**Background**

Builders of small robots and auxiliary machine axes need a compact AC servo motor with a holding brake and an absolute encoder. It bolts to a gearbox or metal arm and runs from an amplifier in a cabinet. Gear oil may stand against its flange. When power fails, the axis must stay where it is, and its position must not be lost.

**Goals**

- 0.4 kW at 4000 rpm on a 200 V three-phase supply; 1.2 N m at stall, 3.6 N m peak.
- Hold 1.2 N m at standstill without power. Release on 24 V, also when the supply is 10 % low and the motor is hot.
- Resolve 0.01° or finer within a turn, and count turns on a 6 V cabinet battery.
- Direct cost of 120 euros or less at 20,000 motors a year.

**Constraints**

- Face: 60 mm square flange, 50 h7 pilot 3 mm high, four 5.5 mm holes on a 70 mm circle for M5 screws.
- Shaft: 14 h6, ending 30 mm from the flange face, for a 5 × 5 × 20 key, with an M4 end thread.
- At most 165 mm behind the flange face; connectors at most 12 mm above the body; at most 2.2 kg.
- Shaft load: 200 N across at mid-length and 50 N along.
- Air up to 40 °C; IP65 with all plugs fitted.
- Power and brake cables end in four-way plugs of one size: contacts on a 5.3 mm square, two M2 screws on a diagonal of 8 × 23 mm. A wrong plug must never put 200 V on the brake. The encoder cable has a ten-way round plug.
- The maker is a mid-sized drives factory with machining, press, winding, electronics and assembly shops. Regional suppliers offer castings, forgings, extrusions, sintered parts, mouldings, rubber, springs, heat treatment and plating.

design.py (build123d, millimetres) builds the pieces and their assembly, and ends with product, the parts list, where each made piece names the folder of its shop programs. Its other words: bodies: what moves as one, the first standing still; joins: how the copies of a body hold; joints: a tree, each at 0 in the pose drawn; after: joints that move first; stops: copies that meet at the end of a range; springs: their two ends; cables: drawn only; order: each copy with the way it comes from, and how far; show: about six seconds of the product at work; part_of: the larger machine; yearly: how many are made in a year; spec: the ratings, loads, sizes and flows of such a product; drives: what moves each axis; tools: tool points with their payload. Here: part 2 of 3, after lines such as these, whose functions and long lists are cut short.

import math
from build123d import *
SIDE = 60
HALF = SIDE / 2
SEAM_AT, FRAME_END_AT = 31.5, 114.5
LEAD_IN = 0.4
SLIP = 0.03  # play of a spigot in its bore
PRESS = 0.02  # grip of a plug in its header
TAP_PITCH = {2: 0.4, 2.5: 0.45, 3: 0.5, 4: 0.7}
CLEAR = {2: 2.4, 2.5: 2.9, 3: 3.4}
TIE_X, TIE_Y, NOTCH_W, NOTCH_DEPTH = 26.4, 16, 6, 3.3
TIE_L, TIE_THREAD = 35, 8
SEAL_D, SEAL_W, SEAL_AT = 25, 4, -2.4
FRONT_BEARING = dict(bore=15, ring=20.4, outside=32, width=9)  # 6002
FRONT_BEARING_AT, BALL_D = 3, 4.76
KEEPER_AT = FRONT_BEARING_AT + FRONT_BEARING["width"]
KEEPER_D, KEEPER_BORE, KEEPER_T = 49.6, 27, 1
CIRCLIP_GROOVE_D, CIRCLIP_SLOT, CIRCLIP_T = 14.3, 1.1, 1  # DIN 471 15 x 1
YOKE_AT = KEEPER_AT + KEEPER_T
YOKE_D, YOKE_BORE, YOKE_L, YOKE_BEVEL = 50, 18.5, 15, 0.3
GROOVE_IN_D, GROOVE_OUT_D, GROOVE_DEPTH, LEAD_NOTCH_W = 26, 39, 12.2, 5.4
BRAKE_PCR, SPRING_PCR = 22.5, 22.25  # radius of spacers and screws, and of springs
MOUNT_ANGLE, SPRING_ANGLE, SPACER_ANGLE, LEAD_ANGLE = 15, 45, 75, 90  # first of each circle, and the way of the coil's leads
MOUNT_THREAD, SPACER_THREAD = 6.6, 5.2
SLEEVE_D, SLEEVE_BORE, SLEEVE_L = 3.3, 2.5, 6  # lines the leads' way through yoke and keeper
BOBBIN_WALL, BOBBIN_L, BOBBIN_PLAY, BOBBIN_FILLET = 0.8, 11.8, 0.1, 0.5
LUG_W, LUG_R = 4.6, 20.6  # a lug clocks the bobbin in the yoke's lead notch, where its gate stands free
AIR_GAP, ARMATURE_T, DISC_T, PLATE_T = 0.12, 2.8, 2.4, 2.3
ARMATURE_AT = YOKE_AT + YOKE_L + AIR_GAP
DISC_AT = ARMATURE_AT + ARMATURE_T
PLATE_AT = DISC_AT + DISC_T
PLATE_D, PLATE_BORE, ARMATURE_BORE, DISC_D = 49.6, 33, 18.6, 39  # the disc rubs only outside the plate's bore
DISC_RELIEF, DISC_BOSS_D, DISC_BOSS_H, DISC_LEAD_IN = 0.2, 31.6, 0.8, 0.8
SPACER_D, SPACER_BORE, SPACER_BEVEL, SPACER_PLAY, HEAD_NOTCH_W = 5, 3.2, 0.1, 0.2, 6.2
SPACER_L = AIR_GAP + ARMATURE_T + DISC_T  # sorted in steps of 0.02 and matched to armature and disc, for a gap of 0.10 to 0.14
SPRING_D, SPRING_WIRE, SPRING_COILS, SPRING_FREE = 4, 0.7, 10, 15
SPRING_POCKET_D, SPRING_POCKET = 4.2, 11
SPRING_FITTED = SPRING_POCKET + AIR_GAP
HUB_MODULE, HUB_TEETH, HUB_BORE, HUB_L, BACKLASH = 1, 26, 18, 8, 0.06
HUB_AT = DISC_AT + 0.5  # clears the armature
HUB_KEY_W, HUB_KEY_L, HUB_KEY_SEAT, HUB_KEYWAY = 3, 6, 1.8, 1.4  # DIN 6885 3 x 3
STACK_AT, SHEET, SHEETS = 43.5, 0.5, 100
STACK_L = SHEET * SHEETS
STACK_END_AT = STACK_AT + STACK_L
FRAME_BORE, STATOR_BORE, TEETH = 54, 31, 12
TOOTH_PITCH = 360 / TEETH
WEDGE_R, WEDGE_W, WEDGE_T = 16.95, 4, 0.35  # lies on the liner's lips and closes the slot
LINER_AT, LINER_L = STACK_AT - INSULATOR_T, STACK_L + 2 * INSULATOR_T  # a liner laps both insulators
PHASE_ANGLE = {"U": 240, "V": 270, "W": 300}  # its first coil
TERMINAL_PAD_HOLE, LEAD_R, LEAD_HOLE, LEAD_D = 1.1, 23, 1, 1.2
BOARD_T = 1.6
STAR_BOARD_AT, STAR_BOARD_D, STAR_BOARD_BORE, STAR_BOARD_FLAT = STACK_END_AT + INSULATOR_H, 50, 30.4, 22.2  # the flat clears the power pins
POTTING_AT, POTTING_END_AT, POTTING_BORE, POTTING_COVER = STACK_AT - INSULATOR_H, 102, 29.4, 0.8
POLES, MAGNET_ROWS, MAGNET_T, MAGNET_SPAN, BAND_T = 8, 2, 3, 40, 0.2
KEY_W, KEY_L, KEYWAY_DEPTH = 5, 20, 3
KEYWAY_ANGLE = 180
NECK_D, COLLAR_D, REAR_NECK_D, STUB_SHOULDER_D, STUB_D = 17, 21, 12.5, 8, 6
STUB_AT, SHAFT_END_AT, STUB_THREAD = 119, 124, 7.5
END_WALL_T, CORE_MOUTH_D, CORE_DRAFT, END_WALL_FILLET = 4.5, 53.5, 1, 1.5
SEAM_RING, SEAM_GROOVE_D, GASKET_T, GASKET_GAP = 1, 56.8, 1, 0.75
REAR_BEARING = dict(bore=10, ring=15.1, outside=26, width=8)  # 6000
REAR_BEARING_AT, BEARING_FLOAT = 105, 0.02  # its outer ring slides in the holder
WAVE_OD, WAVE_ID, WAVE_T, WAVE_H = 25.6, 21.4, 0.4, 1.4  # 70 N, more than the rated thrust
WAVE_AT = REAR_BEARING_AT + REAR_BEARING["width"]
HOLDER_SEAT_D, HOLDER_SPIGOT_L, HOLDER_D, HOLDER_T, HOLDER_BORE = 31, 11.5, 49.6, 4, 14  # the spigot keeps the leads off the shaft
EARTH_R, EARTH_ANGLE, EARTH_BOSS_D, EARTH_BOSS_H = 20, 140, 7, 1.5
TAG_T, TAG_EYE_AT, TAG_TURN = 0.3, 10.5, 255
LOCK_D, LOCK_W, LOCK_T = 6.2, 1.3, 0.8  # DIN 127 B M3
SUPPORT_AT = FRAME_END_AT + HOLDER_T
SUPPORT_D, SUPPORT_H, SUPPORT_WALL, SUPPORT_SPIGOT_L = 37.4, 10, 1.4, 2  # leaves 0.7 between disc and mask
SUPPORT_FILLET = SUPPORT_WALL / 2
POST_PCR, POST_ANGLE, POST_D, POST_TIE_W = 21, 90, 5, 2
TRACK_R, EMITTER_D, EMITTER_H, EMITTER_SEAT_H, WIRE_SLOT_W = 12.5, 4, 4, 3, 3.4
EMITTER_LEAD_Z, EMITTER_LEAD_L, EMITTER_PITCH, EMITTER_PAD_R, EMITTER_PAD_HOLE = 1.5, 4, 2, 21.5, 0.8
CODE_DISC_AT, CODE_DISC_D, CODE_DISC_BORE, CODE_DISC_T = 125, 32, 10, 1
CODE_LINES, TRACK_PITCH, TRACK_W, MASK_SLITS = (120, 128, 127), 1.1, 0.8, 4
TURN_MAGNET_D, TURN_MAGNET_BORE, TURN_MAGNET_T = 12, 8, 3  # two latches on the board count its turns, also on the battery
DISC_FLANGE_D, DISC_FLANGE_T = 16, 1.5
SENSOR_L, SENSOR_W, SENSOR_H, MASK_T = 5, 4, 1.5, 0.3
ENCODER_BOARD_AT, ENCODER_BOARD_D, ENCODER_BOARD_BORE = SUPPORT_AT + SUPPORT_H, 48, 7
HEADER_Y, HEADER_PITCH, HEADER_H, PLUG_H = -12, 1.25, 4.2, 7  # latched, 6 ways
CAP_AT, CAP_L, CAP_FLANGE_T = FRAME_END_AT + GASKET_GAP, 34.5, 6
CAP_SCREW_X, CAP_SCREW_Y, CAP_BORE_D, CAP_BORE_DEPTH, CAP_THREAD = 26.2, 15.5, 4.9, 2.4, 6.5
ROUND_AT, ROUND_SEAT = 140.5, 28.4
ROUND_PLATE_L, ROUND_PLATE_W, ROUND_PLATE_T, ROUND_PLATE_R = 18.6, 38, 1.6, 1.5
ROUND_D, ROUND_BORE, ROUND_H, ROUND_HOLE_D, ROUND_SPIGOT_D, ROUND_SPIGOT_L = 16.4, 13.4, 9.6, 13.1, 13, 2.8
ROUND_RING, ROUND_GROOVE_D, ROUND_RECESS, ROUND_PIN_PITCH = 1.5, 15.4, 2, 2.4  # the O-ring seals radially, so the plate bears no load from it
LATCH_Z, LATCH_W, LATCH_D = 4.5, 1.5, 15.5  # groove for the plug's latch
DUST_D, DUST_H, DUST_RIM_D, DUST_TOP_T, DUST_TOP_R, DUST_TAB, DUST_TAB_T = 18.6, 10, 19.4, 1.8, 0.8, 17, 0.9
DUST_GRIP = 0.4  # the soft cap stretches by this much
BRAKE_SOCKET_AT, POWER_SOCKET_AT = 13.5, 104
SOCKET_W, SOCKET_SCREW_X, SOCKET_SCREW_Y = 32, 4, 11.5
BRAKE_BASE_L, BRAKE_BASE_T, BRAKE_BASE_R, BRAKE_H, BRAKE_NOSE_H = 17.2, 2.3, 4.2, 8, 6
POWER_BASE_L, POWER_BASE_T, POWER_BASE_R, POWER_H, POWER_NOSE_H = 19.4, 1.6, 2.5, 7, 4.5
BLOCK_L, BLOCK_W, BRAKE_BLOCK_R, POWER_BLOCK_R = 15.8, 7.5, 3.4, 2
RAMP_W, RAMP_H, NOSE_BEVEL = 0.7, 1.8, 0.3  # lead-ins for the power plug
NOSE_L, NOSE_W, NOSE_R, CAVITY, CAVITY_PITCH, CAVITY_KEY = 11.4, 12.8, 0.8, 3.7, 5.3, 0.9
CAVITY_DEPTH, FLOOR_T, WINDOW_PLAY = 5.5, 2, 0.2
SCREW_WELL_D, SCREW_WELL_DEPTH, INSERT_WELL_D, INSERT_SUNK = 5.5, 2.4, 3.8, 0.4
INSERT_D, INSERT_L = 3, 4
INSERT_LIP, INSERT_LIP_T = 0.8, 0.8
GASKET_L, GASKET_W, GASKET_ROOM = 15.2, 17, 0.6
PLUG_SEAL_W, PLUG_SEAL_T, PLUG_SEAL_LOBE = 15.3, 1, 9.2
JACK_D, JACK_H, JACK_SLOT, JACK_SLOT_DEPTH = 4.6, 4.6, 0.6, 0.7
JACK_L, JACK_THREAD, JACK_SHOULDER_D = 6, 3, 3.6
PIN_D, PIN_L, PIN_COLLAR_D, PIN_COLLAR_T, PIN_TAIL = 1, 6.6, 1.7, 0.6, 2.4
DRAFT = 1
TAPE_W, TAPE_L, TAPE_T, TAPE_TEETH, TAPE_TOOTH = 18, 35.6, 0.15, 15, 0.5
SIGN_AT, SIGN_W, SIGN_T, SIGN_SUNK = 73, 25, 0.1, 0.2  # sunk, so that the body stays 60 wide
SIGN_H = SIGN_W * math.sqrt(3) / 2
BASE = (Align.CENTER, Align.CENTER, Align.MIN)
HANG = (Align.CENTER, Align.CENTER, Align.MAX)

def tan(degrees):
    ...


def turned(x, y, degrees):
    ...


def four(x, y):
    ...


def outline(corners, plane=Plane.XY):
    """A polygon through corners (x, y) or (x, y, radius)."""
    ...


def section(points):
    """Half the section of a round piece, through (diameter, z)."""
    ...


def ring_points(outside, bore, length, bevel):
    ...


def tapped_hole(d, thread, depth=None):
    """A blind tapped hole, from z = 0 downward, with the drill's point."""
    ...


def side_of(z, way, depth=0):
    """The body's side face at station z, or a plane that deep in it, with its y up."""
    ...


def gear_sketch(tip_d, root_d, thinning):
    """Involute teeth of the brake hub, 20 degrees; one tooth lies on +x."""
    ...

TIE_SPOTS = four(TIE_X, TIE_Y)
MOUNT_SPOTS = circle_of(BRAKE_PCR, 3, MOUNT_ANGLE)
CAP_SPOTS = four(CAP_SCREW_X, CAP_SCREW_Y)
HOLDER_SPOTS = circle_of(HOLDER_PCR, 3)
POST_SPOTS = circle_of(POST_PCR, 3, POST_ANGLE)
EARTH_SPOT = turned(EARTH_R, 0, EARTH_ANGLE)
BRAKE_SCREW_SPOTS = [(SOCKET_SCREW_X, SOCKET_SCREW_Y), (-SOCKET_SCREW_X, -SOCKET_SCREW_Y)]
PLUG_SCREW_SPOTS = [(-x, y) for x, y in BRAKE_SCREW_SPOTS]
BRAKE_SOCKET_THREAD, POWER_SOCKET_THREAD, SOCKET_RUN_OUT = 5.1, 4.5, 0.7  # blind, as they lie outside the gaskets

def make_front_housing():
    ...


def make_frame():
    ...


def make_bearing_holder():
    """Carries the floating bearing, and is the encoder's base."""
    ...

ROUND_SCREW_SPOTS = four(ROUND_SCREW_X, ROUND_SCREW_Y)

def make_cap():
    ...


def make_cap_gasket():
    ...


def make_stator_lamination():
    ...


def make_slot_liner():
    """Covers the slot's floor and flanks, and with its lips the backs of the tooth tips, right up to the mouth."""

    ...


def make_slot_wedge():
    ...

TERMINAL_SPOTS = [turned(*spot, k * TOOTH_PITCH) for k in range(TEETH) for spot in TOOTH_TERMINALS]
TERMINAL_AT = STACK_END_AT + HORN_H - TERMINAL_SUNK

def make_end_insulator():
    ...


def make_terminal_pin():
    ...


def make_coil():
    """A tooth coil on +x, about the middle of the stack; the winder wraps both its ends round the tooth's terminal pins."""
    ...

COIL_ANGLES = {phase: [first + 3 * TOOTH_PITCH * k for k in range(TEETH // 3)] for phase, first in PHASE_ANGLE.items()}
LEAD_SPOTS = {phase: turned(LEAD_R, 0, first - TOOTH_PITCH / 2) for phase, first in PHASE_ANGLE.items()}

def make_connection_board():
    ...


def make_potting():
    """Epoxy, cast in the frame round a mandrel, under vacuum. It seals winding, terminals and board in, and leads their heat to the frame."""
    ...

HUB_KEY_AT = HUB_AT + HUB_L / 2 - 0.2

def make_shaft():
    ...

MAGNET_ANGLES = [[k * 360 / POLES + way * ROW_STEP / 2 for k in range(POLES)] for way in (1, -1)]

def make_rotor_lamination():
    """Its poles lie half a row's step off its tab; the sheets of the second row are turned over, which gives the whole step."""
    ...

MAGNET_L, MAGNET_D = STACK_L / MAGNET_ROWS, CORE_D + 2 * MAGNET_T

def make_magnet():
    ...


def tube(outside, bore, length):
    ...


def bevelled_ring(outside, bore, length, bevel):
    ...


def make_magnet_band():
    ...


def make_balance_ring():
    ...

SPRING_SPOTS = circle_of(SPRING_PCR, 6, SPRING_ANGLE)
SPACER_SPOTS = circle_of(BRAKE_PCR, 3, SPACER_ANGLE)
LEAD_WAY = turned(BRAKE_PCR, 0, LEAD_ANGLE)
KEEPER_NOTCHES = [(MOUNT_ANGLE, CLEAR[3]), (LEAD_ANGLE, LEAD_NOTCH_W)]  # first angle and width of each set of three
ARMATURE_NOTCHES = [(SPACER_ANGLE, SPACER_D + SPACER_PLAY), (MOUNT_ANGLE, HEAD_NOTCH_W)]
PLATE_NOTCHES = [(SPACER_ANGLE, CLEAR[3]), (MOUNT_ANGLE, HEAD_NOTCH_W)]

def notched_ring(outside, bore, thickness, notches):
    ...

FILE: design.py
def make_bearing_keeper():
    """Bears on the front bearing's outer ring, and keeps the brake's flux out of it."""
    return notched_ring(KEEPER_D, KEEPER_BORE, KEEPER_T, KEEPER_NOTCHES)


def make_armature():
    return notched_ring(PLATE_D, ARMATURE_BORE, ARMATURE_T, ARMATURE_NOTCHES)


def make_brake_plate():
    return notched_ring(PLATE_D, PLATE_BORE, PLATE_T, PLATE_NOTCHES)


def make_brake_yoke():
    with BuildPart() as yoke:
        revolve(section(ring_points(YOKE_D - SLIP, YOKE_BORE, YOKE_L, YOKE_BEVEL)), Axis.Z)
        with BuildSketch(Plane.XY.offset(YOKE_L)):
            Circle(GROOVE_OUT_D / 2)
            Circle(GROOVE_IN_D / 2, mode=Mode.SUBTRACT)
            with Locations(LEAD_WAY):
                Rectangle(LEAD_NOTCH_W, YOKE_D - GROOVE_OUT_D)
        extrude(amount=-GROOVE_DEPTH, mode=Mode.SUBTRACT)
        with Locations(*[(x, y, YOKE_L) for x, y in SPRING_SPOTS]):
            Cylinder(SPRING_POCKET_D / 2, SPRING_POCKET, align=HANG, mode=Mode.SUBTRACT)
        with Locations(*[(x, y, YOKE_L) for x, y in SPACER_SPOTS]):
            add(tapped_hole(3, SPACER_THREAD), mode=Mode.SUBTRACT)
        with Locations(*MOUNT_SPOTS, LEAD_WAY):
            Cylinder(CLEAR[3] / 2, YOKE_L, align=BASE, mode=Mode.SUBTRACT)
    return yoke.part


BOBBIN_BORE, BOBBIN_D = GROOVE_IN_D + 2 * BOBBIN_PLAY, GROOVE_OUT_D - 2 * BOBBIN_PLAY
BOBBIN_CORE_D = BOBBIN_BORE + 2 * BOBBIN_WALL + 0.2
CHEEK_ROOT = BOBBIN_WALL + 0.1


def make_brake_bobbin():
    with BuildPart() as bobbin:
        revolve(section([(BOBBIN_BORE + 0.2, 0), (BOBBIN_D, 0), (BOBBIN_D, BOBBIN_WALL), (BOBBIN_CORE_D, CHEEK_ROOT), (BOBBIN_CORE_D, BOBBIN_L - CHEEK_ROOT),
                         (BOBBIN_D, BOBBIN_L - BOBBIN_WALL), (BOBBIN_D, BOBBIN_L), (BOBBIN_BORE, BOBBIN_L)]), Axis.Z)
        rims = bobbin.edges().filter_by(GeomType.CIRCLE).group_by(SortBy.RADIUS)
        fillet(rims[0] + rims[1], BOBBIN_FILLET + BOBBIN_WALL)
        fillet([e for e in bobbin.edges().filter_by(GeomType.CIRCLE) if math.isclose(e.radius, BOBBIN_CORE_D / 2)], BOBBIN_FILLET)
        lug = [(BOBBIN_D / 2 - 0.3, -LUG_W / 2, 0), (LUG_R, -LUG_W / 2, 0.5), (LUG_R, LUG_W / 2, 0.5), (BOBBIN_D / 2 - 0.3, LUG_W / 2, 0)]
        extrude(outline([(*turned(x, y, LEAD_ANGLE), r) for x, y, r in lug], Plane.XY.offset(BOBBIN_L)), -BOBBIN_WALL)
    return bobbin.part


def make_brake_coil():
    with BuildPart() as coil:
        add(tube(BOBBIN_D - 0.4, BOBBIN_CORE_D, BOBBIN_L - 2 * CHEEK_ROOT))
        fillet(coil.edges().filter_by(GeomType.CIRCLE).group_by(SortBy.RADIUS)[0], BOBBIN_FILLET)
    return coil.part


def make_lead_sleeve():
    return tube(SLEEVE_D, SLEEVE_BORE, SLEEVE_L)


def make_brake_spring():
    return tube(SPRING_D, SPRING_D - 2 * SPRING_WIRE, SPRING_FITTED)


def make_brake_spacer():
    return bevelled_ring(SPACER_D, SPACER_BORE, SPACER_L, SPACER_BEVEL)


HUB_D = HUB_MODULE * (HUB_TEETH + 2)


def make_brake_hub():
    with BuildPart() as hub:
        extrude(gear_sketch(HUB_D, HUB_D - 4.5 * HUB_MODULE, BACKLASH), HUB_L)
        revolve(section(ring_points(HUB_D + 0.02, HUB_BORE, HUB_L, LEAD_IN)), Axis.Z, mode=Mode.INTERSECT)
        Box(HUB_BORE / 2 + HUB_KEYWAY, HUB_KEY_W, HUB_L, align=(Align.MIN, Align.CENTER, Align.MIN), mode=Mode.SUBTRACT)
    return hub.part


def friction_disc(stock=0):
    """The disc, with stock on both rubbing faces; a funnel in its boss leads the hub's teeth in."""
    top, tips, roots = DISC_T + DISC_BOSS_H, HUB_D - 3.5 * HUB_MODULE, HUB_D + HUB_MODULE / 2
    with BuildPart() as disc:
        revolve(section([(0, DISC_RELIEF), (PLATE_BORE, DISC_RELIEF), (PLATE_BORE, -stock), (DISC_D, -stock), (DISC_D, DISC_T + stock), (DISC_BOSS_D, DISC_T + stock),
                         (DISC_BOSS_D, top), (roots + 0.4, top), (tips - 0.4, top - DISC_LEAD_IN), (0, top - DISC_LEAD_IN)]), Axis.Z)
        extrude(gear_sketch(roots, tips, -2 * BACKLASH), top, mode=Mode.SUBTRACT)
    return disc.part


def make_friction_disc():
    return friction_disc()


# ---------------------------------------------------------------- encoder


def make_encoder_support():
    lean, inside = 2 * SUPPORT_H * tan(DRAFT), SUPPORT_D - 2 * SUPPORT_WALL - 0.4
    spigot, bore = HOLDER_BORE - 0.1, HOLDER_BORE - 2.4
    with BuildPart() as support:
        revolve(section([(bore, -SUPPORT_SPIGOT_L), (spigot - 0.4, -SUPPORT_SPIGOT_L), (spigot, 0.4 - SUPPORT_SPIGOT_L), (spigot, 0), (SUPPORT_D, 0), (SUPPORT_D - lean, SUPPORT_H),
                         (inside + lean, SUPPORT_H), (inside, SUPPORT_WALL), (bore + 0.2, SUPPORT_WALL)]), Axis.Z)
        with BuildSketch():
            with PolarLocations(POST_PCR, 3, POST_ANGLE):
                Circle(POST_D / 2 + 0.1)
                Rectangle(POST_PCR - inside / 2 - 0.6, POST_TIE_W, align=(Align.MAX, Align.CENTER))
        extrude(amount=SUPPORT_H, taper=DRAFT)
        with Locations(*POST_SPOTS):
            Cone(CLEAR[2] / 2 - 0.1, CLEAR[2] / 2, SUPPORT_H, align=BASE, mode=Mode.SUBTRACT)
        with Locations((0, -TRACK_R, SUPPORT_WALL)):
            Cone(EMITTER_D / 2 + 1.2, EMITTER_D / 2 + 1.1, EMITTER_SEAT_H, align=BASE)
        floor = support.faces().filter_by(Plane.XY).filter_by_position(Axis.Z, SUPPORT_WALL - 0.1, SUPPORT_WALL + 0.1)
        fillet([e for e in floor.edges() if abs(e.radius - bore / 2) > 1], SUPPORT_FILLET)
        with Locations((0, -TRACK_R, SUPPORT_WALL)):
            Cylinder(EMITTER_D / 2 + 0.05, EMITTER_SEAT_H, align=BASE, mode=Mode.SUBTRACT)
        with BuildSketch(Plane.XY.offset(SUPPORT_WALL)):  # way out for the emitter's leads
            with Locations((0, -TRACK_R)):
                Rectangle(WIRE_SLOT_W, SUPPORT_D / 2, align=(Align.CENTER, Align.MAX))
        extrude(amount=SUPPORT_H, taper=-DRAFT, mode=Mode.SUBTRACT)
    return support.part


DISC_SEAT_Z = CODE_DISC_AT - STUB_AT
DISC_HUB_L, DISC_HUB_D, DISC_HUB_DEPTH = DISC_SEAT_Z + CODE_DISC_T, CODE_DISC_BORE - 0.05, SHAFT_END_AT - STUB_AT + 0.3
MAGNET_SEAT_D, TURN_MAGNET_AT = TURN_MAGNET_BORE - 0.15, CODE_DISC_AT - DISC_FLANGE_T - TURN_MAGNET_T
TRACKS = [(TRACK_R + (k - 1) * TRACK_PITCH, lines) for k, lines in enumerate(CODE_LINES)]


def make_disc_hub():
    with BuildPart() as hub:
        revolve(section([(STUB_D + 2 * LEAD_IN, 0), (MAGNET_SEAT_D, 0), (MAGNET_SEAT_D, DISC_SEAT_Z - DISC_FLANGE_T), (DISC_FLANGE_D, DISC_SEAT_Z - DISC_FLANGE_T),
                         (DISC_FLANGE_D, DISC_SEAT_Z), (DISC_HUB_D, DISC_SEAT_Z), (DISC_HUB_D, DISC_HUB_L - 0.3), (DISC_HUB_D - 0.6, DISC_HUB_L), (CLEAR[3], DISC_HUB_L),
                         (CLEAR[3], DISC_HUB_DEPTH), (STUB_D, DISC_HUB_DEPTH), (STUB_D, LEAD_IN)]), Axis.Z)
    return hub.part


def make_code_disc():
    with BuildPart() as disc:
        add(bevelled_ring(CODE_DISC_D, CODE_DISC_BORE, CODE_DISC_T, 0.15))
        with BuildSketch(Plane.XY.offset(CODE_DISC_T)):
            for radius, lines in TRACKS:
                with PolarLocations(radius, lines):
                    Rectangle(TRACK_W, math.pi * radius / lines)
        extrude(amount=-0.1, mode=Mode.SUBTRACT)
    return disc.part


def make_turn_magnet():
    return bevelled_ring(TURN_MAGNET_D, TURN_MAGNET_BORE, TURN_MAGNET_T, 0.2)


def make_emitter():
    with BuildPart() as emitter:
        Cylinder(EMITTER_D / 2, EMITTER_H, align=BASE)
        fillet(emitter.edges().group_by(Axis.Z)[-1], 1.2)
        with Locations(*[(way * EMITTER_PITCH / 2, 0, EMITTER_LEAD_Z) for way in (1, -1)]):
            Box(0.5, EMITTER_LEAD_L, 0.3, align=(Align.CENTER, Align.MAX, Align.CENTER))
    return emitter.part


def make_photo_sensor():
    with BuildPart() as sensor:
        Box(SENSOR_W, SENSOR_L, SENSOR_H, align=HANG)
        with GridLocations(SENSOR_W + 1, 1.27, 2, 4):  # SO-8 leads
            Box(1, 0.4, 0.25, align=HANG)
    return sensor.part


def make_slit_mask():
    with BuildPart() as mask:
        Box(SENSOR_W, SENSOR_L, MASK_T, align=HANG)
        with BuildSketch(Plane.XY.offset(-MASK_T)):  # four slits over each track, a quarter of a period out of step, give its sine and cosine
            for radius, lines in TRACKS:
                period = 2 * math.pi * radius / lines
                with Locations((0, TRACK_R - radius)):
                    with GridLocations(1.25 * period, 0, MASK_SLITS, 1):
                        Rectangle(period / 2, TRACK_W)
        extrude(amount=0.1, mode=Mode.SUBTRACT)
    return mask.part


EMITTER_PADS = [(way * EMITTER_PITCH / 2, -EMITTER_PAD_R) for way in (1, -1)]


def make_encoder_board():
    with BuildPart() as board:
        with BuildSketch():
            Circle(ENCODER_BOARD_D / 2)
            Circle(ENCODER_BOARD_BORE / 2, mode=Mode.SUBTRACT)
            with Locations(*POST_SPOTS):
                Circle(2.2 / 2, mode=Mode.SUBTRACT)
            with Locations(*EMITTER_PADS):
                Circle(EMITTER_PAD_HOLE / 2, mode=Mode.SUBTRACT)
        extrude(amount=BOARD_T)
    return board.part


def plug_sketch(play, plane):
    with BuildSketch(plane) as sketch:
        Rectangle(7 * HEADER_PITCH + play, 2.6 + play)
        with Locations((0, 1.3)):  # latch rib, which keys the plug
            Rectangle(3 + play, 1.2 + play)
    return sketch.sketch


def make_encoder_header():
    with BuildPart() as header:
        Box(7 * HEADER_PITCH + 2, 4.3, HEADER_H, align=BASE)
        extrude(plug_sketch(-PRESS, Plane.XY.offset(1)), HEADER_H, mode=Mode.SUBTRACT)
    return header.part


def make_encoder_plug():
    with BuildPart() as plug:
        extrude(plug_sketch(0, Plane.XY.offset(1)), PLUG_H - 1)
    return plug.part


# ---------------------------------------------------------------- sockets

CAVITY_SPOTS = four(CAVITY_PITCH / 2, CAVITY_PITCH / 2)
NOSE_H = CAVITY_DEPTH + FLOOR_T

# A pin is moulded in; its collar lies in the middle of the socket's floor, and takes the plug's push and pull
COLLAR_FROM, COLLAR_TO = (FLOOR_T - PIN_COLLAR_T) / 2, (FLOOR_T + PIN_COLLAR_T) / 2
PIN_PROFILE = [(0, -PIN_TAIL), (PIN_D, -PIN_TAIL), (PIN_D, COLLAR_FROM), (PIN_COLLAR_D, COLLAR_FROM), (PIN_COLLAR_D, COLLAR_TO), (PIN_D, COLLAR_TO),
               (PIN_D, PIN_L - 0.4), (PIN_D / 2, PIN_L), (0, PIN_L)]


def make_contact_pin():
    with BuildPart() as pin:
        revolve(section(PIN_PROFILE), Axis.Z)
    return pin.part


def contact_pins(spots, z):
    """The pins of a socket whose floor begins at z."""
    with BuildPart() as pins:
        with Locations(*[(x, y, z) for x, y in spots]):
            add(make_contact_pin())
    return pins.part


def cavities(top, keyed):
    """Four contact cavities under z = top; those at the keyed spots have cut corners."""
    a, k = CAVITY / 2, CAVITY_KEY
    with BuildPart() as cut:
        with BuildSketch(Plane.XY.offset(top)):
            with Locations(*[s for s in CAVITY_SPOTS if s not in keyed]):
                Rectangle(CAVITY, CAVITY)
            with Locations(*keyed):
                Polygon((-a, -a), (a - k, -a), (a, k - a), (a, a - k), (a - k, a), (-a, a), align=None)
        extrude(amount=-CAVITY_DEPTH, taper=DRAFT)
        add(contact_pins(CAVITY_SPOTS, top - NOSE_H))
    return cut.part


def nose_sketch(z, extra=0):
    with BuildSketch(Plane.XY.offset(z)) as sketch:
        RectangleRounded(NOSE_L + extra, NOSE_W + extra, NOSE_R + extra / 2)
    return sketch.sketch


def socket_body(length, thickness, corner, height, block_corner, inner_corner):
    """A base with a block at each end."""
    near, far, end = SOCKET_SCREW_Y - BLOCK_W / 2, SOCKET_SCREW_Y + BLOCK_W / 2, BLOCK_L / 2
    with BuildPart() as body:
        with BuildSketch():
            RectangleRounded(length, SOCKET_W, corner)
        extrude(amount=thickness, taper=DRAFT)
        for way in (1, -1):
            block = [(-end, way * near, inner_corner), (end, way * near, inner_corner), (end, way * far, block_corner), (-end, way * far, block_corner)]
            extrude(outline(block, Plane.XY.offset(thickness)), height - thickness, taper=DRAFT)
        fillet(body.edges().group_by(Axis.Z)[-1], 0.3)
    return body.part


def make_brake_socket():
    with BuildPart() as socket:
        add(socket_body(BRAKE_BASE_L, BRAKE_BASE_T, BRAKE_BASE_R, BRAKE_H, BRAKE_BLOCK_R, 0.5))
        with BuildSketch():  # the gasket's recess
            RectangleRounded(GASKET_L + GASKET_ROOM, GASKET_W + GASKET_ROOM, 1.5)
        extrude(amount=GASKET_GAP, mode=Mode.SUBTRACT)
        extrude(nose_sketch(BRAKE_BASE_T), BRAKE_NOSE_H - BRAKE_BASE_T, taper=DRAFT)
        extrude(nose_sketch(GASKET_GAP), BRAKE_NOSE_H - NOSE_H - GASKET_GAP, taper=DRAFT)
        add(cavities(BRAKE_NOSE_H, [s for s in CAVITY_SPOTS if s[0] < 0]), mode=Mode.SUBTRACT)
        with Locations(*[(x, y, BRAKE_H) for x, y in BRAKE_SCREW_SPOTS]):
            Cylinder(SCREW_WELL_D / 2, SCREW_WELL_DEPTH, align=HANG, mode=Mode.SUBTRACT)
            Cone(CLEAR[2.5] / 2 - 0.1, CLEAR[2.5] / 2 + 0.05, BRAKE_H, align=HANG, mode=Mode.SUBTRACT)
        with Locations(*[(x, y, BRAKE_H) for x, y in PLUG_SCREW_SPOTS]):
            Cylinder(INSERT_WELL_D / 2, INSERT_SUNK, align=HANG, mode=Mode.SUBTRACT)
            Cylinder(INSERT_D / 2, INSERT_SUNK + INSERT_L + 1, align=HANG, mode=Mode.SUBTRACT)
        with BuildSketch():  # coring
            with Locations((0, SOCKET_SCREW_Y), (0, -SOCKET_SCREW_Y)):
                SlotOverall(4, 2, rotation=90)
        extrude(amount=BRAKE_H - SCREW_WELL_DEPTH - 1, taper=DRAFT, mode=Mode.SUBTRACT)
    return socket.part


JACK_SEAT = POWER_H - JACK_H - 0.2


def make_power_socket():
    with BuildPart() as socket:
        add(socket_body(POWER_BASE_L, POWER_BASE_T, POWER_BASE_R, POWER_H, POWER_BLOCK_R, 1.2))
        extrude(nose_sketch(0, WINDOW_PLAY), POWER_BASE_T, mode=Mode.SUBTRACT)
        extrude(nose_sketch(0, 2 * INSERT_LIP + WINDOW_PLAY), INSERT_LIP_T, mode=Mode.SUBTRACT)
        near = SOCKET_SCREW_Y - BLOCK_W / 2
        ramps = [(-near, POWER_H - RAMP_H), (near, POWER_H - RAMP_H), (near + RAMP_W, POWER_H), (-near - RAMP_W, POWER_H)]
        extrude(outline(ramps, Plane.YZ), BLOCK_L, both=True, mode=Mode.SUBTRACT)
        with Locations(*[(x, y, POWER_H) for x, y in PLUG_SCREW_SPOTS]):
            Cone(JACK_D / 2 + 0.1, JACK_D / 2 + 0.18, POWER_H - JACK_SEAT, align=HANG, mode=Mode.SUBTRACT)
            Cylinder(JACK_SHOULDER_D / 2 + 0.1, POWER_H, align=HANG, mode=Mode.SUBTRACT)
        with BuildSketch():  # coring
            with Locations(*[(x * 0.75, y) for x, y in BRAKE_SCREW_SPOTS]):
                RectangleRounded(6.6, 4, 1)
        extrude(amount=POWER_H - POWER_BASE_T, taper=DRAFT, mode=Mode.SUBTRACT)
    return socket.part


def make_power_insert():
    """Carries the power contacts. Its lip is welded flush into the socket's base, so that its walls stiffen the base over the gasket."""
    with BuildPart() as insert:
        extrude(nose_sketch(0, 2 * INSERT_LIP), INSERT_LIP_T)
        extrude(nose_sketch(INSERT_LIP_T), POWER_NOSE_H - INSERT_LIP_T, taper=DRAFT)
        chamfer(insert.edges().group_by(Axis.Z)[-1], NOSE_BEVEL)
        extrude(nose_sketch(0), POWER_NOSE_H - NOSE_H, taper=DRAFT)
        add(cavities(POWER_NOSE_H, [s for s in CAVITY_SPOTS if s[1] > 0]), mode=Mode.SUBTRACT)
    return insert.part


def make_socket_gasket():
    with BuildPart() as gasket:
        with BuildSketch():
            RectangleRounded(GASKET_L, GASKET_W, 1.5)
        extrude(amount=GASKET_T)
        extrude(nose_sketch(0, WINDOW_PLAY), GASKET_T, mode=Mode.SUBTRACT)
    return gasket.part


def make_plug_seal():
    with BuildPart() as seal:
        with BuildSketch() as flat:
            RectangleRounded(BLOCK_L, PLUG_SEAL_W, 1)
            with Locations((PLUG_SEAL_W / 2 - PLUG_SEAL_LOBE, 0)):
                Circle(PLUG_SEAL_W / 2 - 0.05)
            fillet([v for v in flat.vertices() if abs(v.X + BLOCK_L / 2) < 1e-3 and abs(v.Y) < NOSE_W / 2 - 1], 4)
        extrude(amount=PLUG_SEAL_T)
        extrude(nose_sketch(0), PLUG_SEAL_T, mode=Mode.SUBTRACT)
    return seal.part


def make_jack_screw():
    """Holds the power socket down, and takes an M2 screw of the plug in its head. Its shoulder seats on the frame: the plastic bears only the gasket's push."""
    with BuildPart() as screw:
        revolve(section([(0, -JACK_L), (2, -JACK_L), (2.5, 0.25 - JACK_L), (2.5, -JACK_SEAT), (JACK_SHOULDER_D, -JACK_SEAT), (JACK_SHOULDER_D, 0), (JACK_D, 0),
                         (JACK_D, JACK_H - 0.3), (JACK_D - 0.6, JACK_H), (0, JACK_H)]), Axis.Z)
        with Locations((0, 0, JACK_H)):
            add(tapped_hole(2, JACK_THREAD, JACK_THREAD + 0.7), mode=Mode.SUBTRACT)
            Box(JACK_D, JACK_SLOT, JACK_SLOT_DEPTH, align=HANG, mode=Mode.SUBTRACT)
    return screw.part


ROUND_PIN_SPOTS = [(row * ROUND_PIN_PITCH * math.sin(math.pi / 3), (k - (count - 1) / 2) * ROUND_PIN_PITCH) for row, count in ((-1, 3), (0, 4), (1, 3)) for k in range(count)]
ROUND_FLOOR_Z = ROUND_PLATE_T - FLOOR_T


def make_encoder_socket():
    spigot, lean = ROUND_SPIGOT_D, 2 * (ROUND_H - ROUND_PLATE_T) * tan(DRAFT / 2)
    with BuildPart() as socket:
        with BuildSketch():
            RectangleRounded(ROUND_PLATE_L, ROUND_PLATE_W, ROUND_PLATE_R)
            with Locations(*ROUND_SCREW_SPOTS):
                Circle(CLEAR[2] / 2, mode=Mode.SUBTRACT)
        extrude(amount=ROUND_PLATE_T)
        revolve(section([(0, ROUND_FLOOR_Z), (spigot - 2.2, ROUND_FLOOR_Z), (spigot - 2.2, -ROUND_SPIGOT_L), (spigot - 0.4, -ROUND_SPIGOT_L), (spigot, 0.4 - ROUND_SPIGOT_L),
                         (spigot, 0), (0, 0)]), Axis.Z)
        revolve(section([(ROUND_BORE, ROUND_PLATE_T), (ROUND_D + lean, ROUND_PLATE_T), (ROUND_D, ROUND_H - LEAD_IN), (ROUND_D - 2 * LEAD_IN, ROUND_H), (ROUND_BORE + 2 * lean, ROUND_H)]), Axis.Z)
        revolve(section([(LATCH_D, LATCH_Z), (DUST_D, LATCH_Z), (DUST_D, LATCH_Z + LATCH_W), (LATCH_D, LATCH_Z + LATCH_W)]), Axis.Z, mode=Mode.SUBTRACT)
        with BuildSketch(Plane.XY.offset(ROUND_PLATE_T)):  # key for the plug
            with Locations((ROUND_BORE / 2, 0)):
                Rectangle(2, 1.4)
        extrude(amount=ROUND_H - ROUND_PLATE_T - 1, taper=DRAFT)
        add(contact_pins(ROUND_PIN_SPOTS, ROUND_FLOOR_Z), mode=Mode.SUBTRACT)
    return socket.part


DUST_DEPTH = DUST_H - DUST_TOP_T


def make_dust_cap():
    lean = 2 * DUST_DEPTH * tan(DRAFT / 2)
    rim = DUST_RIM_D / 2
    tangent = turned(rim, 0, 180 - math.degrees(math.acos(rim / DUST_TAB)))
    with BuildPart() as cap:
        with BuildSketch(Plane.XY.offset(DUST_DEPTH)) as top:
            Circle(rim)
            Polygon(tangent, (-DUST_TAB, 0), (tangent[0], -tangent[1]), align=None)  # pull tab
            fillet(top.vertices().sort_by(Axis.X)[0], 1.5)
        extrude(amount=DUST_TAB_T)
        with Locations((0, 0, DUST_DEPTH)):  # the crown stands above the tab
            Cylinder(rim - 0.1, DUST_TOP_T, align=BASE)
        fillet(cap.edges().group_by(Axis.Z)[-1], DUST_TOP_R)
        revolve(section([(ROUND_D + lean + 0.5, 0), (DUST_D, 0), (DUST_D + lean, DUST_DEPTH), (ROUND_D - DUST_GRIP, DUST_DEPTH), (ROUND_D + lean - DUST_GRIP, 2 * LEAD_IN)]), Axis.Z)
    return cap.part


# ---------------------------------------------------------------- standard parts


def hex_socket_screw(d, length, head_d, head_h, key, button=False):
    tip = 0.6 * TAP_PITCH[d]
    with BuildPart() as screw:
        revolve(section([(0, -length), (d - 2 * tip, -length), (d, tip - length), (d, 0), (head_d, 0), (head_d, head_h), (0, head_h)]), Axis.Z)
        fillet(screw.edges().group_by(Axis.Z)[-1], head_h * (0.85 if button else 0.1))
        with BuildSketch(Plane.XY.offset(head_h)):
            RegularPolygon(key / 2, 6, major_radius=False)
        extrude(amount=-0.55 * head_h, mode=Mode.SUBTRACT)
    return screw.part

def pan_screw(d, length, head_d, head_h, point=0.3):
    with BuildPart() as screw:
        revolve(section([(0, -length), (max(d - 2 * point, 0.4), -length), (d, point - length), (d, 0), (head_d, 0), (head_d, head_h), (0, head_h)]), Axis.Z)
        fillet(screw.edges().group_by(Axis.Z)[-1], 0.55 * head_h)
        for plane in (Plane.XZ, Plane.YZ):  # cross recess
            extrude(outline([(-0.55 * d, head_h), (-0.2 * d, 0.3 * head_h), (0.2 * d, 0.3 * head_h), (0.55 * d, head_h)], plane), 0.12 * d, both=True, mode=Mode.SUBTRACT)
    return screw.part


def make_tie_screw():
    return hex_socket_screw(3, TIE_L, 5.5, 3, 2.5)


def make_yoke_screw():
    return hex_socket_screw(3, 22, 5.7, 1.65, 2, button=True)


def make_plate_screw():
    return hex_socket_screw(3, 12, 5.7, 1.65, 2, button=True)


def make_hub_screw():
    return hex_socket_screw(3, 8, 5.7, 1.65, 2, button=True)


def make_holder_screw():
    return hex_socket_screw(2.5, 8, 4.5, 2.5, 2)


def make_cap_screw():
    return hex_socket_screw(2.5, 10, 4.5, 2.5, 2)


def make_board_screw():
    return hex_socket_screw(2, 14, 3.8, 2, 1.5)


def make_socket_screw():
    return pan_screw(2.5, 10, 5, 2.1)


def make_earth_screw():
    return pan_screw(3, 6, 5.6, 2.4)


def make_tapping_screw():
    return pan_screw(2.2, 8, 4.2, 1.8, 1.7)


def make_plug_insert():
    with BuildPart() as insert:
        Cylinder(INSERT_D / 2, INSERT_L, align=HANG)
        Cylinder(2 / 2, INSERT_L, align=HANG, mode=Mode.SUBTRACT)
    return insert.part


def ball_track(bearing, play=0):
    with BuildPart() as track:
        with Locations((0, 0, bearing["width"] / 2)):
            Torus((bearing["bore"] + bearing["outside"]) / 4, BALL_D / 2 - play)
    return track.part


def inner_ring(bearing):
    with BuildPart() as ring:
        revolve(section(ring_points(bearing["ring"], bearing["bore"], bearing["width"], 0.3)), Axis.Z)
        add(ball_track(bearing), mode=Mode.SUBTRACT)
    return ring.part


def outer_ring(bearing):
    """The outer ring with the balls and both seals, which lie a little back from its faces."""
    d, w, land, lip = bearing["outside"], bearing["width"], bearing["outside"] - 4.4, bearing["ring"] + 0.2
    with BuildPart() as ring:
        revolve(section([(land, 0), (d - 0.6, 0), (d, 0.3), (d, w - 0.3), (d - 0.6, w), (land, w), (land, w - 0.4), (lip, w - 0.4), (lip, 0.4), (land, 0.4)]), Axis.Z)
        add(ball_track(bearing, 0.02))
    return ring.part


def make_front_inner_ring():
    return inner_ring(FRONT_BEARING)


def make_front_outer_ring():
    return outer_ring(FRONT_BEARING)


def make_rear_inner_ring():
    return inner_ring(REAR_BEARING)


def make_rear_outer_ring():
    return outer_ring(REAR_BEARING)


def make_shaft_seal():
    """Its open side, with the lip's spring, faces the gear oil outside."""
    d, w = FRONT_BEARING["bore"], SEAL_W
    with BuildPart() as seal:
        revolve(section([(SEAL_D - 0.4, 0), (SEAL_D, 0.3), (SEAL_D, w - 0.4), (SEAL_D - 0.8, w), (d + 2, w), (d + 1.8, w - 1.2), (d, 1.1), (d + 1.6, 0.2), (d + 3, 0.2), (d + 3, 0.6),
                         (d + 2.4, 0.9), (d + 2.4, 1.7), (d + 3.6, w - 1.2), (SEAL_D - 2.6, w - 1.2), (SEAL_D - 2.4, 0)]), Axis.Z)
        with Locations((0, 0, 1.3)):
            Torus(d / 2 + 1.6, 0.45)
    return seal.part


def make_circlip():
    inner, lug, back, hole, wide, gap = CIRCLIP_GROOVE_D / 2, 3.6, 2.2, 1.7, 3.4, 3.3
    across = (gap + wide) / 2
    with BuildPart() as ring:
        with BuildSketch() as flat:
            with Locations((0, 0.2 * back)):
                Circle(inner + 0.8 * back)
            with Locations((-across, -0.6 * inner), (across, -0.6 * inner)):
                Rectangle(wide, inner + lug, align=(Align.CENTER, Align.MAX))
            Circle(inner + lug, mode=Mode.INTERSECT)
            Circle(inner, mode=Mode.SUBTRACT)
            Rectangle(gap, inner + 2 * lug, align=(Align.CENTER, Align.MAX), mode=Mode.SUBTRACT)
            fillet(flat.vertices(), 0.15 * back)
            down = math.sqrt((inner + lug - hole) ** 2 - across**2)
            with Locations((-across, -down), (across, -down)):
                Circle(hole / 2, mode=Mode.SUBTRACT)
        extrude(amount=CIRCLIP_T)
    return ring.part


def make_wave_washer():
    wave = (WAVE_H - WAVE_T) / 2
    rims = [Edge.make_spline([(*turned(d / 2, 0, a), wave + wave * math.cos(math.radians(3 * a))) for a in range(0, 360, 10)], periodic=True) for d in (WAVE_ID, WAVE_OD)]
    with BuildPart() as washer:
        extrude(Face.make_surface_from_curves(*rims), amount=WAVE_T, dir=(0, 0, 1))
    return washer.part


def o_ring(bore, cord):
    with BuildPart() as ring:
        Torus((bore + cord) / 2, cord / 2)
    return ring.part


def make_seam_ring():
    return o_ring(FRAME_BORE, SEAM_RING)


def make_socket_ring():
    return o_ring(ROUND_SPIGOT_D, ROUND_RING)


def make_hub_key():
    with BuildPart() as key:
        with BuildSketch():
            SlotOverall(HUB_KEY_L, HUB_KEY_W)
        extrude(amount=HUB_KEY_W)
        chamfer(key.edges().group_by(Axis.Z)[0] + key.edges().group_by(Axis.Z)[-1], 0.2)
    return key.part


def make_shaft_key():
    with BuildPart() as key:
        with BuildSketch():
            Rectangle(KEY_L - KEY_W / 2, KEY_W, align=(Align.MIN, Align.CENTER))
            with Locations((KEY_L - KEY_W / 2, 0)):
                Circle(KEY_W / 2)
        extrude(amount=KEY_W)
        chamfer([e for e in key.edges().group_by(Axis.Z)[0] + key.edges().group_by(Axis.Z)[-1] if e.center().X > 1], 0.25)
    return key.part


def make_tape():
    def side(lift):
        return [(TAPE_L / 2, lift, 0), (KEY_W / 2 + lift + 0.3, lift, 0.8 - lift), (KEY_W / 2 + lift, KEY_W + lift, 0.4 + lift)]

    def path(lift):
        return side(lift) + [(-y, z, r) for y, z, r in reversed(side(lift))]

    with BuildPart() as tape:
        extrude(outline(path(0) + path(TAPE_T)[::-1], Plane.YZ), TAPE_W, dir=(1, 0, 0))
        with BuildSketch():  # the dispenser's saw-toothed cut
            with Locations((TAPE_W / 2, 0)):
                with GridLocations(TAPE_W / TAPE_TEETH, TAPE_L, TAPE_TEETH, 2):
                    RegularPolygon(TAPE_TOOTH, 4)
        extrude(amount=TAPE_T, mode=Mode.SUBTRACT)
    return tape.part


def make_heat_sign():
    """Three waves over a bar, on a triangle. The black print is drawn as openings, through which the frame's black paint shows."""
    foot = -SIGN_H / 2

    def wave(x):
        middle = [(x + 0.6 * math.sin(k * math.pi / 6), foot + 5.5 + 0.6 * k) for k in range(13)]
        return [(a - 0.5, b) for a, b in middle] + [(a + 0.5, b) for a, b in reversed(middle)]

    with BuildPart() as sign:
        extrude(outline([(-SIGN_W / 2, foot, 1.5), (SIGN_W / 2, foot, 1.5), (0, -foot, 1.5)]), SIGN_T)
        for x in (-2.8, 0, 2.8):
            extrude(outline(wave(x)), SIGN_T, mode=Mode.SUBTRACT)
        with Locations((0, foot + 3.5, 0)):
            Box(10, 1.2, SIGN_T, align=BASE, mode=Mode.SUBTRACT)
    return sign.part


def make_lock_washer():
    with BuildPart() as washer:
        add(tube(LOCK_D, LOCK_D - 2 * LOCK_W, LOCK_T))
        with Locations(Location((LOCK_D / 2, 0, LOCK_T / 2), (30, 0, 0))):  # the slanting split
            Box(LOCK_D / 2, 0.25, 4 * LOCK_T, mode=Mode.SUBTRACT)
    return washer.part


def make_earth_tag():
    with BuildPart() as tag:
        with BuildSketch():
            Circle(5.5 / 2)
            with Locations((TAG_EYE_AT / 2, 0)):
                SlotCenterToCenter(TAG_EYE_AT, 3)
            Circle(3.2 / 2, mode=Mode.SUBTRACT)
            with Locations((TAG_EYE_AT, 0)):
                Circle(1.4 / 2, mode=Mode.SUBTRACT)
        extrude(amount=TAG_T)
    return tag.part


# ---------------------------------------------------------------- assembly

MOTOR = Location(Plane((0, 0, HALF), x_dir=(0, 1, 0), z_dir=(1, 0, 0)))
FLIP = Rot(180, 0, 0)


def at(z, spot=(0, 0), turn=0):
    """A place along the motor's axis."""
    return MOTOR * Pos(*spot, z) * Rot(0, 0, turn)


def on_top(x, z=0, spot=(0, 0)):
    """A place above the body's top face."""
    return Pos(x + spot[0], spot[1], SIDE + z)


ROUND_LEVEL = ROUND_SEAT - HALF
EARTH_AT = FRAME_END_AT - END_WALL_T - EARTH_BOSS_H
BOBBIN_AT = YOKE_AT + YOKE_L - GROOVE_DEPTH
SPRING_AT = ARMATURE_AT - SPRING_FITTED
BOARD_TOP_AT = ENCODER_BOARD_AT + BOARD_T
SQUEEZE = (GASKET_T - GASKET_GAP) / 2

if __name__ == "__main__":
    stator_lamination, rotor_lamination, liner, insulator = make_stator_lamination(), make_rotor_lamination(), make_slot_liner(), make_end_insulator()
    coil, wedge, terminal, magnet = make_coil(), make_slot_wedge(), make_terminal_pin(), make_magnet()
    spring, spacer, pin, jack_screw = make_brake_spring(), make_brake_spacer(), make_contact_pin(), make_jack_screw()
    socket_gasket, plug_seal, plug_insert, heat_sign = make_socket_gasket(), make_plug_seal(), make_plug_insert(), make_heat_sign()
    tie_screw, yoke_screw, plate_screw, holder_screw = make_tie_screw(), make_yoke_screw(), make_plate_screw(), make_holder_screw()
    cap_screw, board_screw, socket_screw, tapping_screw = make_cap_screw(), make_board_screw(), make_socket_screw(), make_tapping_screw()
    assembly = Compound(children=[
        at(0) * make_front_housing(),  # Front housing-1
        at(SEAM_AT) * make_frame(),  # Frame-1
        at(SEAM_AT + GASKET_GAP / 2) * make_seam_ring(),  # Seam O-ring-1
        *[at(NOTCH_DEPTH, s) * FLIP * tie_screw for s in TIE_SPOTS],  # Tie screw
        at(SEAL_AT) * make_shaft_seal(),  # Shaft seal-1
        at(FRONT_BEARING_AT) * make_front_inner_ring(),  # Front bearing inner ring-1
        at(FRONT_BEARING_AT) * make_front_outer_ring(),  # Front bearing outer ring-1
        at(FRONT_BEARING_AT - CIRCLIP_T) * make_circlip(),  # Circlip-1
        at(KEEPER_AT) * make_bearing_keeper(),  # Bearing keeper-1
        at(YOKE_AT) * make_brake_yoke(),  # Brake yoke-1
        at(BOBBIN_AT) * make_brake_bobbin(),  # Brake bobbin-1
        at(BOBBIN_AT + CHEEK_ROOT) * make_brake_coil(),  # Brake coil-1
        at(BOBBIN_AT + 1 - SLEEVE_L, LEAD_WAY) * make_lead_sleeve(),  # Lead sleeve-1
        *[at(SPRING_AT, s) * spring for s in SPRING_SPOTS],  # Brake spring
        *[at(YOKE_AT + YOKE_L, s) * spacer for s in SPACER_SPOTS],  # Brake spacer
        at(ARMATURE_AT) * make_armature(),  # Armature-1
        at(DISC_AT, turn=KEYWAY_ANGLE) * make_friction_disc(),  # Friction disc-1
        at(PLATE_AT) * make_brake_plate(),  # Brake plate-1
        *[at(PLATE_AT + PLATE_T, s) * plate_screw for s in SPACER_SPOTS],  # Plate screw
        *[at(YOKE_AT + YOKE_L, s) * yoke_screw for s in MOUNT_SPOTS],  # Yoke screw
        at(0, turn=KEYWAY_ANGLE) * make_shaft(),  # Shaft-1
        at(HUB_AT, turn=KEYWAY_ANGLE) * make_brake_hub(),  # Brake hub-1
        at(HUB_KEY_AT, turn=KEYWAY_ANGLE) * Pos(HUB_BORE / 2 - HUB_KEY_SEAT, 0, 0) * Rot(0, 90, 0) * make_hub_key(),  # Hub key-1
        *[at(STACK_AT + k * SHEET, turn=KEYWAY_ANGLE) * rotor_lamination for k in range(SHEETS // 2)],  # Rotor lamination
        *[at(STACK_AT + (k + 1) * SHEET, turn=KEYWAY_ANGLE) * FLIP * rotor_lamination for k in range(SHEETS // 2, SHEETS)],  # Rotor lamination
        *[at(STACK_AT + row * MAGNET_L, turn=a) * magnet for row in range(MAGNET_ROWS) for a in MAGNET_ANGLES[row]],  # Rotor magnet
        at(STACK_AT) * make_magnet_band(),  # Magnet band-1
        at(STACK_END_AT) * make_balance_ring(),  # Balance ring-1
        *[at(STACK_AT + k * SHEET) * stator_lamination for k in range(SHEETS)],  # Stator lamination
        *[at(LINER_AT, turn=(k + 0.5) * TOOTH_PITCH) * liner for k in range(TEETH)],  # Slot liner
        *[at(STACK_AT + STACK_L / 2, turn=(k + 0.5) * TOOTH_PITCH) * Pos(WEDGE_R, 0, 0) * Rot(0, 90, 0) * wedge for k in range(TEETH)],  # Slot wedge
        at(STACK_AT) * FLIP * insulator,  # End insulator-1
        at(STACK_END_AT) * insulator,  # End insulator-2
        *[at(TERMINAL_AT, s) * terminal for s in TERMINAL_SPOTS],  # Terminal pin
        *[at(STACK_AT + STACK_L / 2, turn=a) * coil for a in COIL_ANGLES["U"]],  # Stator coil U
        *[at(STACK_AT + STACK_L / 2, turn=a) * coil for a in COIL_ANGLES["V"]],  # Stator coil V
        *[at(STACK_AT + STACK_L / 2, turn=a) * coil for a in COIL_ANGLES["W"]],  # Stator coil W
        at(STAR_BOARD_AT) * make_connection_board(),  # Connection board-1
        at(0) * make_potting(),  # Potting-1
        at(EARTH_AT - TAG_T, EARTH_SPOT, TAG_TURN) * make_earth_tag(),  # Earth tag-1
        at(EARTH_AT - TAG_T, EARTH_SPOT) * FLIP * make_lock_washer(),  # Lock washer-1
        at(EARTH_AT - TAG_T - LOCK_T, EARTH_SPOT) * FLIP * make_earth_screw(),  # Earth screw-1
        at(REAR_BEARING_AT) * make_rear_inner_ring(),  # Rear bearing inner ring-1
        at(REAR_BEARING_AT) * make_rear_outer_ring(),  # Rear bearing outer ring-1
        at(WAVE_AT) * make_wave_washer(),  # Wave washer-1
        at(FRAME_END_AT) * make_bearing_holder(),  # Bearing holder-1
        *[at(SUPPORT_AT, s) * holder_screw for s in HOLDER_SPOTS],  # Holder screw
        at(SUPPORT_AT) * make_encoder_support(),  # Encoder support-1
        at(SUPPORT_AT + SUPPORT_WALL, (0, -TRACK_R)) * make_emitter(),  # Emitter-1
        at(STUB_AT) * make_disc_hub(),  # Disc hub-1
        at(TURN_MAGNET_AT) * make_turn_magnet(),  # Turn magnet-1
        at(CODE_DISC_AT) * make_code_disc(),  # Code disc-1
        at(STUB_AT + DISC_HUB_L) * make_hub_screw(),  # Hub screw-1
        at(ENCODER_BOARD_AT) * make_encoder_board(),  # Encoder board-1
        at(ENCODER_BOARD_AT, (0, -TRACK_R)) * make_photo_sensor(),  # Photo sensor-1
        at(ENCODER_BOARD_AT - SENSOR_H, (0, -TRACK_R)) * make_slit_mask(),  # Slit mask-1
        at(BOARD_TOP_AT, (0, HEADER_Y)) * make_encoder_header(),  # Encoder header-1
        at(BOARD_TOP_AT, (0, HEADER_Y)) * make_encoder_plug(),  # Encoder plug-1
        *[at(BOARD_TOP_AT, s) * board_screw for s in POST_SPOTS],  # Board screw
        at(FRAME_END_AT - SQUEEZE) * make_cap_gasket(),  # Cap gasket-1
        at(CAP_AT) * make_cap(),  # Cap-1
        *[at(CAP_AT + CAP_FLANGE_T - CAP_BORE_DEPTH, s) * cap_screw for s in CAP_SPOTS],  # Cap screw
        on_top(BRAKE_SOCKET_AT) * make_brake_socket(),  # Brake socket-1
        *[on_top(BRAKE_SOCKET_AT, BRAKE_H - SCREW_WELL_DEPTH, s) * socket_screw for s in BRAKE_SCREW_SPOTS],  # Socket screw
        *[on_top(BRAKE_SOCKET_AT, BRAKE_H - INSERT_SUNK, s) * plug_insert for s in PLUG_SCREW_SPOTS],  # Plug insert
        on_top(POWER_SOCKET_AT) * make_power_socket(),  # Power socket-1
        on_top(POWER_SOCKET_AT) * make_power_insert(),  # Power insert-1
        *[on_top(POWER_SOCKET_AT, JACK_SEAT, s) * jack_screw for s in PLUG_SCREW_SPOTS],  # Jack screw
        on_top(BRAKE_SOCKET_AT, -SQUEEZE) * socket_gasket,  # Socket gasket-1
        on_top(POWER_SOCKET_AT, -GASKET_GAP - SQUEEZE) * socket_gasket,  # Socket gasket-2
        on_top(BRAKE_SOCKET_AT, BRAKE_BASE_T) * plug_seal,  # Plug seal-1
        on_top(POWER_SOCKET_AT, POWER_BASE_T) * plug_seal,  # Plug seal-2
        on_top(ROUND_AT, ROUND_LEVEL) * make_encoder_socket(),  # Encoder socket-1
        on_top(ROUND_AT, ROUND_LEVEL - ROUND_RECESS + ROUND_RING / 2 + 0.1) * make_socket_ring(),  # Socket O-ring-1
        *[on_top(ROUND_AT, ROUND_LEVEL + ROUND_PLATE_T, s) * tapping_screw for s in ROUND_SCREW_SPOTS],  # Tapping screw
        on_top(ROUND_AT, ROUND_LEVEL + ROUND_H - DUST_DEPTH) * make_dust_cap(),  # Dust cap-1
        *[on_top(BRAKE_SOCKET_AT, BRAKE_NOSE_H - NOSE_H, s) * pin for s in CAVITY_SPOTS],  # Contact pin
        *[on_top(POWER_SOCKET_AT, POWER_NOSE_H - NOSE_H, s) * pin for s in CAVITY_SPOTS],  # Contact pin
        *[on_top(ROUND_AT, ROUND_LEVEL + ROUND_FLOOR_Z, s) * pin for s in ROUND_PIN_SPOTS],  # Contact pin
        on_top(SEAM_AT) * make_shaft_key(),  # Shaft key-1
        on_top(SEAM_AT + 0.2) * make_tape(),  # Tape-1
        *[MOTOR * Location(side_of(SIGN_AT, way, SIGN_SUNK)) * heat_sign for way in (1, -1)],  # Heat sign
    ])

# ---------------------------------------------------------------- product

FORWARD, BACK, UP, DOWN = [-1, 0, 0], [1, 0, 0], [0, 0, 1], [0, 0, -1]
ALUMINIUM, PLASTIC, COIL_FORMER, RUBBER, ELECTRICAL = "aluminium A380", "PBT-GF30 V0", "PPS-GF40", "rubber FKM", "electrical steel M400-50A"


def point(x, y, z):
    """From the motor's own axes to the product's."""
    return [z, x, HALF + y]


def copies(name, count, first=1):
    return [f"{name}-{k}" for k in range(first, first + count)]


def made(folder, material, finish, **more):
    return {"folder": folder, "material": material, "finish": finish, **more}


def thread(male, d, start, end):
    return {"male": male, "d": d, "pitch": TAP_PITCH[d], "from": start, "to": end}


def bought(name, material, finish, grams, **more):
    return {"bought": name, "material": material, "finish": finish, "grams": grams, **more}


def screw(name, finish="blackened steel"):
    return {"bought": name, "finish": finish}


def put(names, way=None, travel=20, **more):
    step = {"put": [names] if isinstance(names, str) else names, **more}
    return {**step, "from": way, "travel": travel} if way else step


def lead(d, colour, *stations):
    """A wire through stations (place, heading), both in the motor's own axes."""
    return {"d": d, "finish": f"{colour} plastic", "through": [["stator", point(*place), [way[2], way[0], way[1]]] for place, way in stations]}


STATOR_SHEETS, ROTOR_SHEETS = copies("Stator lamination", SHEETS), copies("Rotor lamination", SHEETS)
MAGNETS, LINERS = copies("Rotor magnet", POLES * MAGNET_ROWS), copies("Slot liner", TEETH)
WEDGES, TERMINALS = copies("Slot wedge", TEETH), copies("Terminal pin", 2 * TEETH)
COILS = [name for phase in PHASE_ANGLE for name in copies(f"Stator coil {phase}", TEETH // 3)]
COIL_TEETH = [round(a / TOOTH_PITCH) % TEETH for angles in COIL_ANGLES.values() for a in angles]
PINS = {"Brake socket-1": copies("Contact pin", 4), "Power insert-1": copies("Contact pin", 4, 5), "Encoder socket-1": copies("Contact pin", 10, 9)}
LOCKED = {"Shaft-1": ["Hub screw-1"], "Brake yoke-1": copies("Plate screw", 3), "Bearing holder-1": copies("Board screw", 3),
          "Front housing-1": copies("Yoke screw", 3) + copies("Socket screw", 2),
          "Frame-1": copies("Tie screw", 4) + copies("Holder screw", 3) + copies("Cap screw", 4) + copies("Jack screw", 2)}
FRONT_BEARING_RINGS = ["Front bearing inner ring-1", "Front bearing outer ring-1"]
REAR_BEARING_RINGS = ["Rear bearing inner ring-1", "Rear bearing outer ring-1"]

# Where the wires are soldered
PIN_OFF = CAVITY_PITCH / 2
BRAKE_TAIL_Y = HALF + BRAKE_NOSE_H - NOSE_H - PIN_TAIL
POWER_TAIL_Y = HALF + POWER_NOSE_H - NOSE_H - PIN_TAIL
ROUND_TAIL_Y = ROUND_SEAT + ROUND_FLOOR_Z - PIN_TAIL
STAR_TOP_AT = STAR_BOARD_AT + BOARD_T
TAG_EYE = [a + b for a, b in zip(EARTH_SPOT, turned(TAG_EYE_AT, 0, TAG_TURN))]
ENCODER_WAYS = sorted([ROUND_PIN_SPOTS[k] for k in (3, 4, 5, 6, 7, 9)], key=lambda s: -s[1])


def along_wall(r, angle, z, way=1):
    """A station on a circle about the axis, heading anticlockwise or, with way -1, clockwise."""
    return (*turned(r, 0, angle), z), (*turned(0, way, angle), 0)


def phase_lead(phase, colour, z, *to_pin):
    """From the board's lower side round the frame's wall: drawn straight, it reaches 25 mm or more out of the window."""
    first = PHASE_ANGLE[phase] - TOOTH_PITCH / 2
    bend = math.degrees((z - POTTING_END_AT) / LEAD_R)
    return lead(LEAD_D, colour, *[((*LEAD_SPOTS[phase], level), (0, 0, 1)) for level in (STAR_TOP_AT, POTTING_END_AT)],
                *[along_wall(LEAD_R, angle, z) for angle in (first + bend, 330, 370, 410)], *to_pin)


def brake_lead(way):
    """Through the yoke and the keeper, with a loop in the housing's pocket: drawn straight, it reaches 20 mm out of the window."""
    x, pin_z = way * 0.6, BRAKE_SOCKET_AT - PIN_OFF
    return lead(1, "blue", ((x, BOBBIN_D / 2 - 0.2, BOBBIN_AT + 4.5), (0, 1, 0)), ((x, BRAKE_PCR, BOBBIN_AT + 1), (0, 0, -1)), ((x, BRAKE_PCR, pin_z - 3), (0, 0, -1)),
                ((way * 4.8, 22, 3.4), (way, -0.2, 0)), ((way * 8, 21, 3.4), (way, -0.4, 0)), ((way * 11.6, 19.4, 7.2), (0, 0, 1)), ((way * 8, 21.2, pin_z), (-way, 0.5, 0)),
                ((way * PIN_OFF, BRAKE_TAIL_Y, pin_z), (-way * 0.7, 1, 0)))


def encoder_lead(k, colour):
    """One of six side by side, in a bow over 70 mm long, so that the cap can be held aside to reach the plug."""
    (x, y), off, z = ENCODER_WAYS[k], (k - 2.5) * 0.8, ROUND_AT + 2
    return lead(0.7, colour, (((k - 2.5) * HEADER_PITCH, HEADER_Y, BOARD_TOP_AT + PLUG_H), (0, 0, 1)), ((off, HEADER_Y - 4, z), (0, -1, 0)), ((6, off - 21, z), (1, 0, 0)),
                ((17 - off, -4, z), (0, 1, 0)), ((9, 11 - off, z), (-1, 0, 0)), ((y, ROUND_TAIL_Y - 4, ROUND_AT + x), (0, 1, 0)), ((y, ROUND_TAIL_Y, ROUND_AT + x), (0, 1, 0)))


product = {
    "name": "AC servo motor, 60 mm frame, with brake and absolute encoder",
    "yearly": 20000,
    "part_of": "servo axis of a robot or machine tool",
    "pieces": {
        "Front housing": made("front_housing", ALUMINIUM, "black paint"),
        "Frame": made("frame", ALUMINIUM, "black paint", threads=[
            thread(False, 2.5, *[[y, HALF - depth, POWER_SOCKET_AT - SEAM_AT + x] for depth in (0, POWER_SOCKET_THREAD)]) for x, y in PLUG_SCREW_SPOTS]),
        "Bearing holder": made("bearing_holder", "free-cutting steel 11SMnPb30", "zinc steel"),
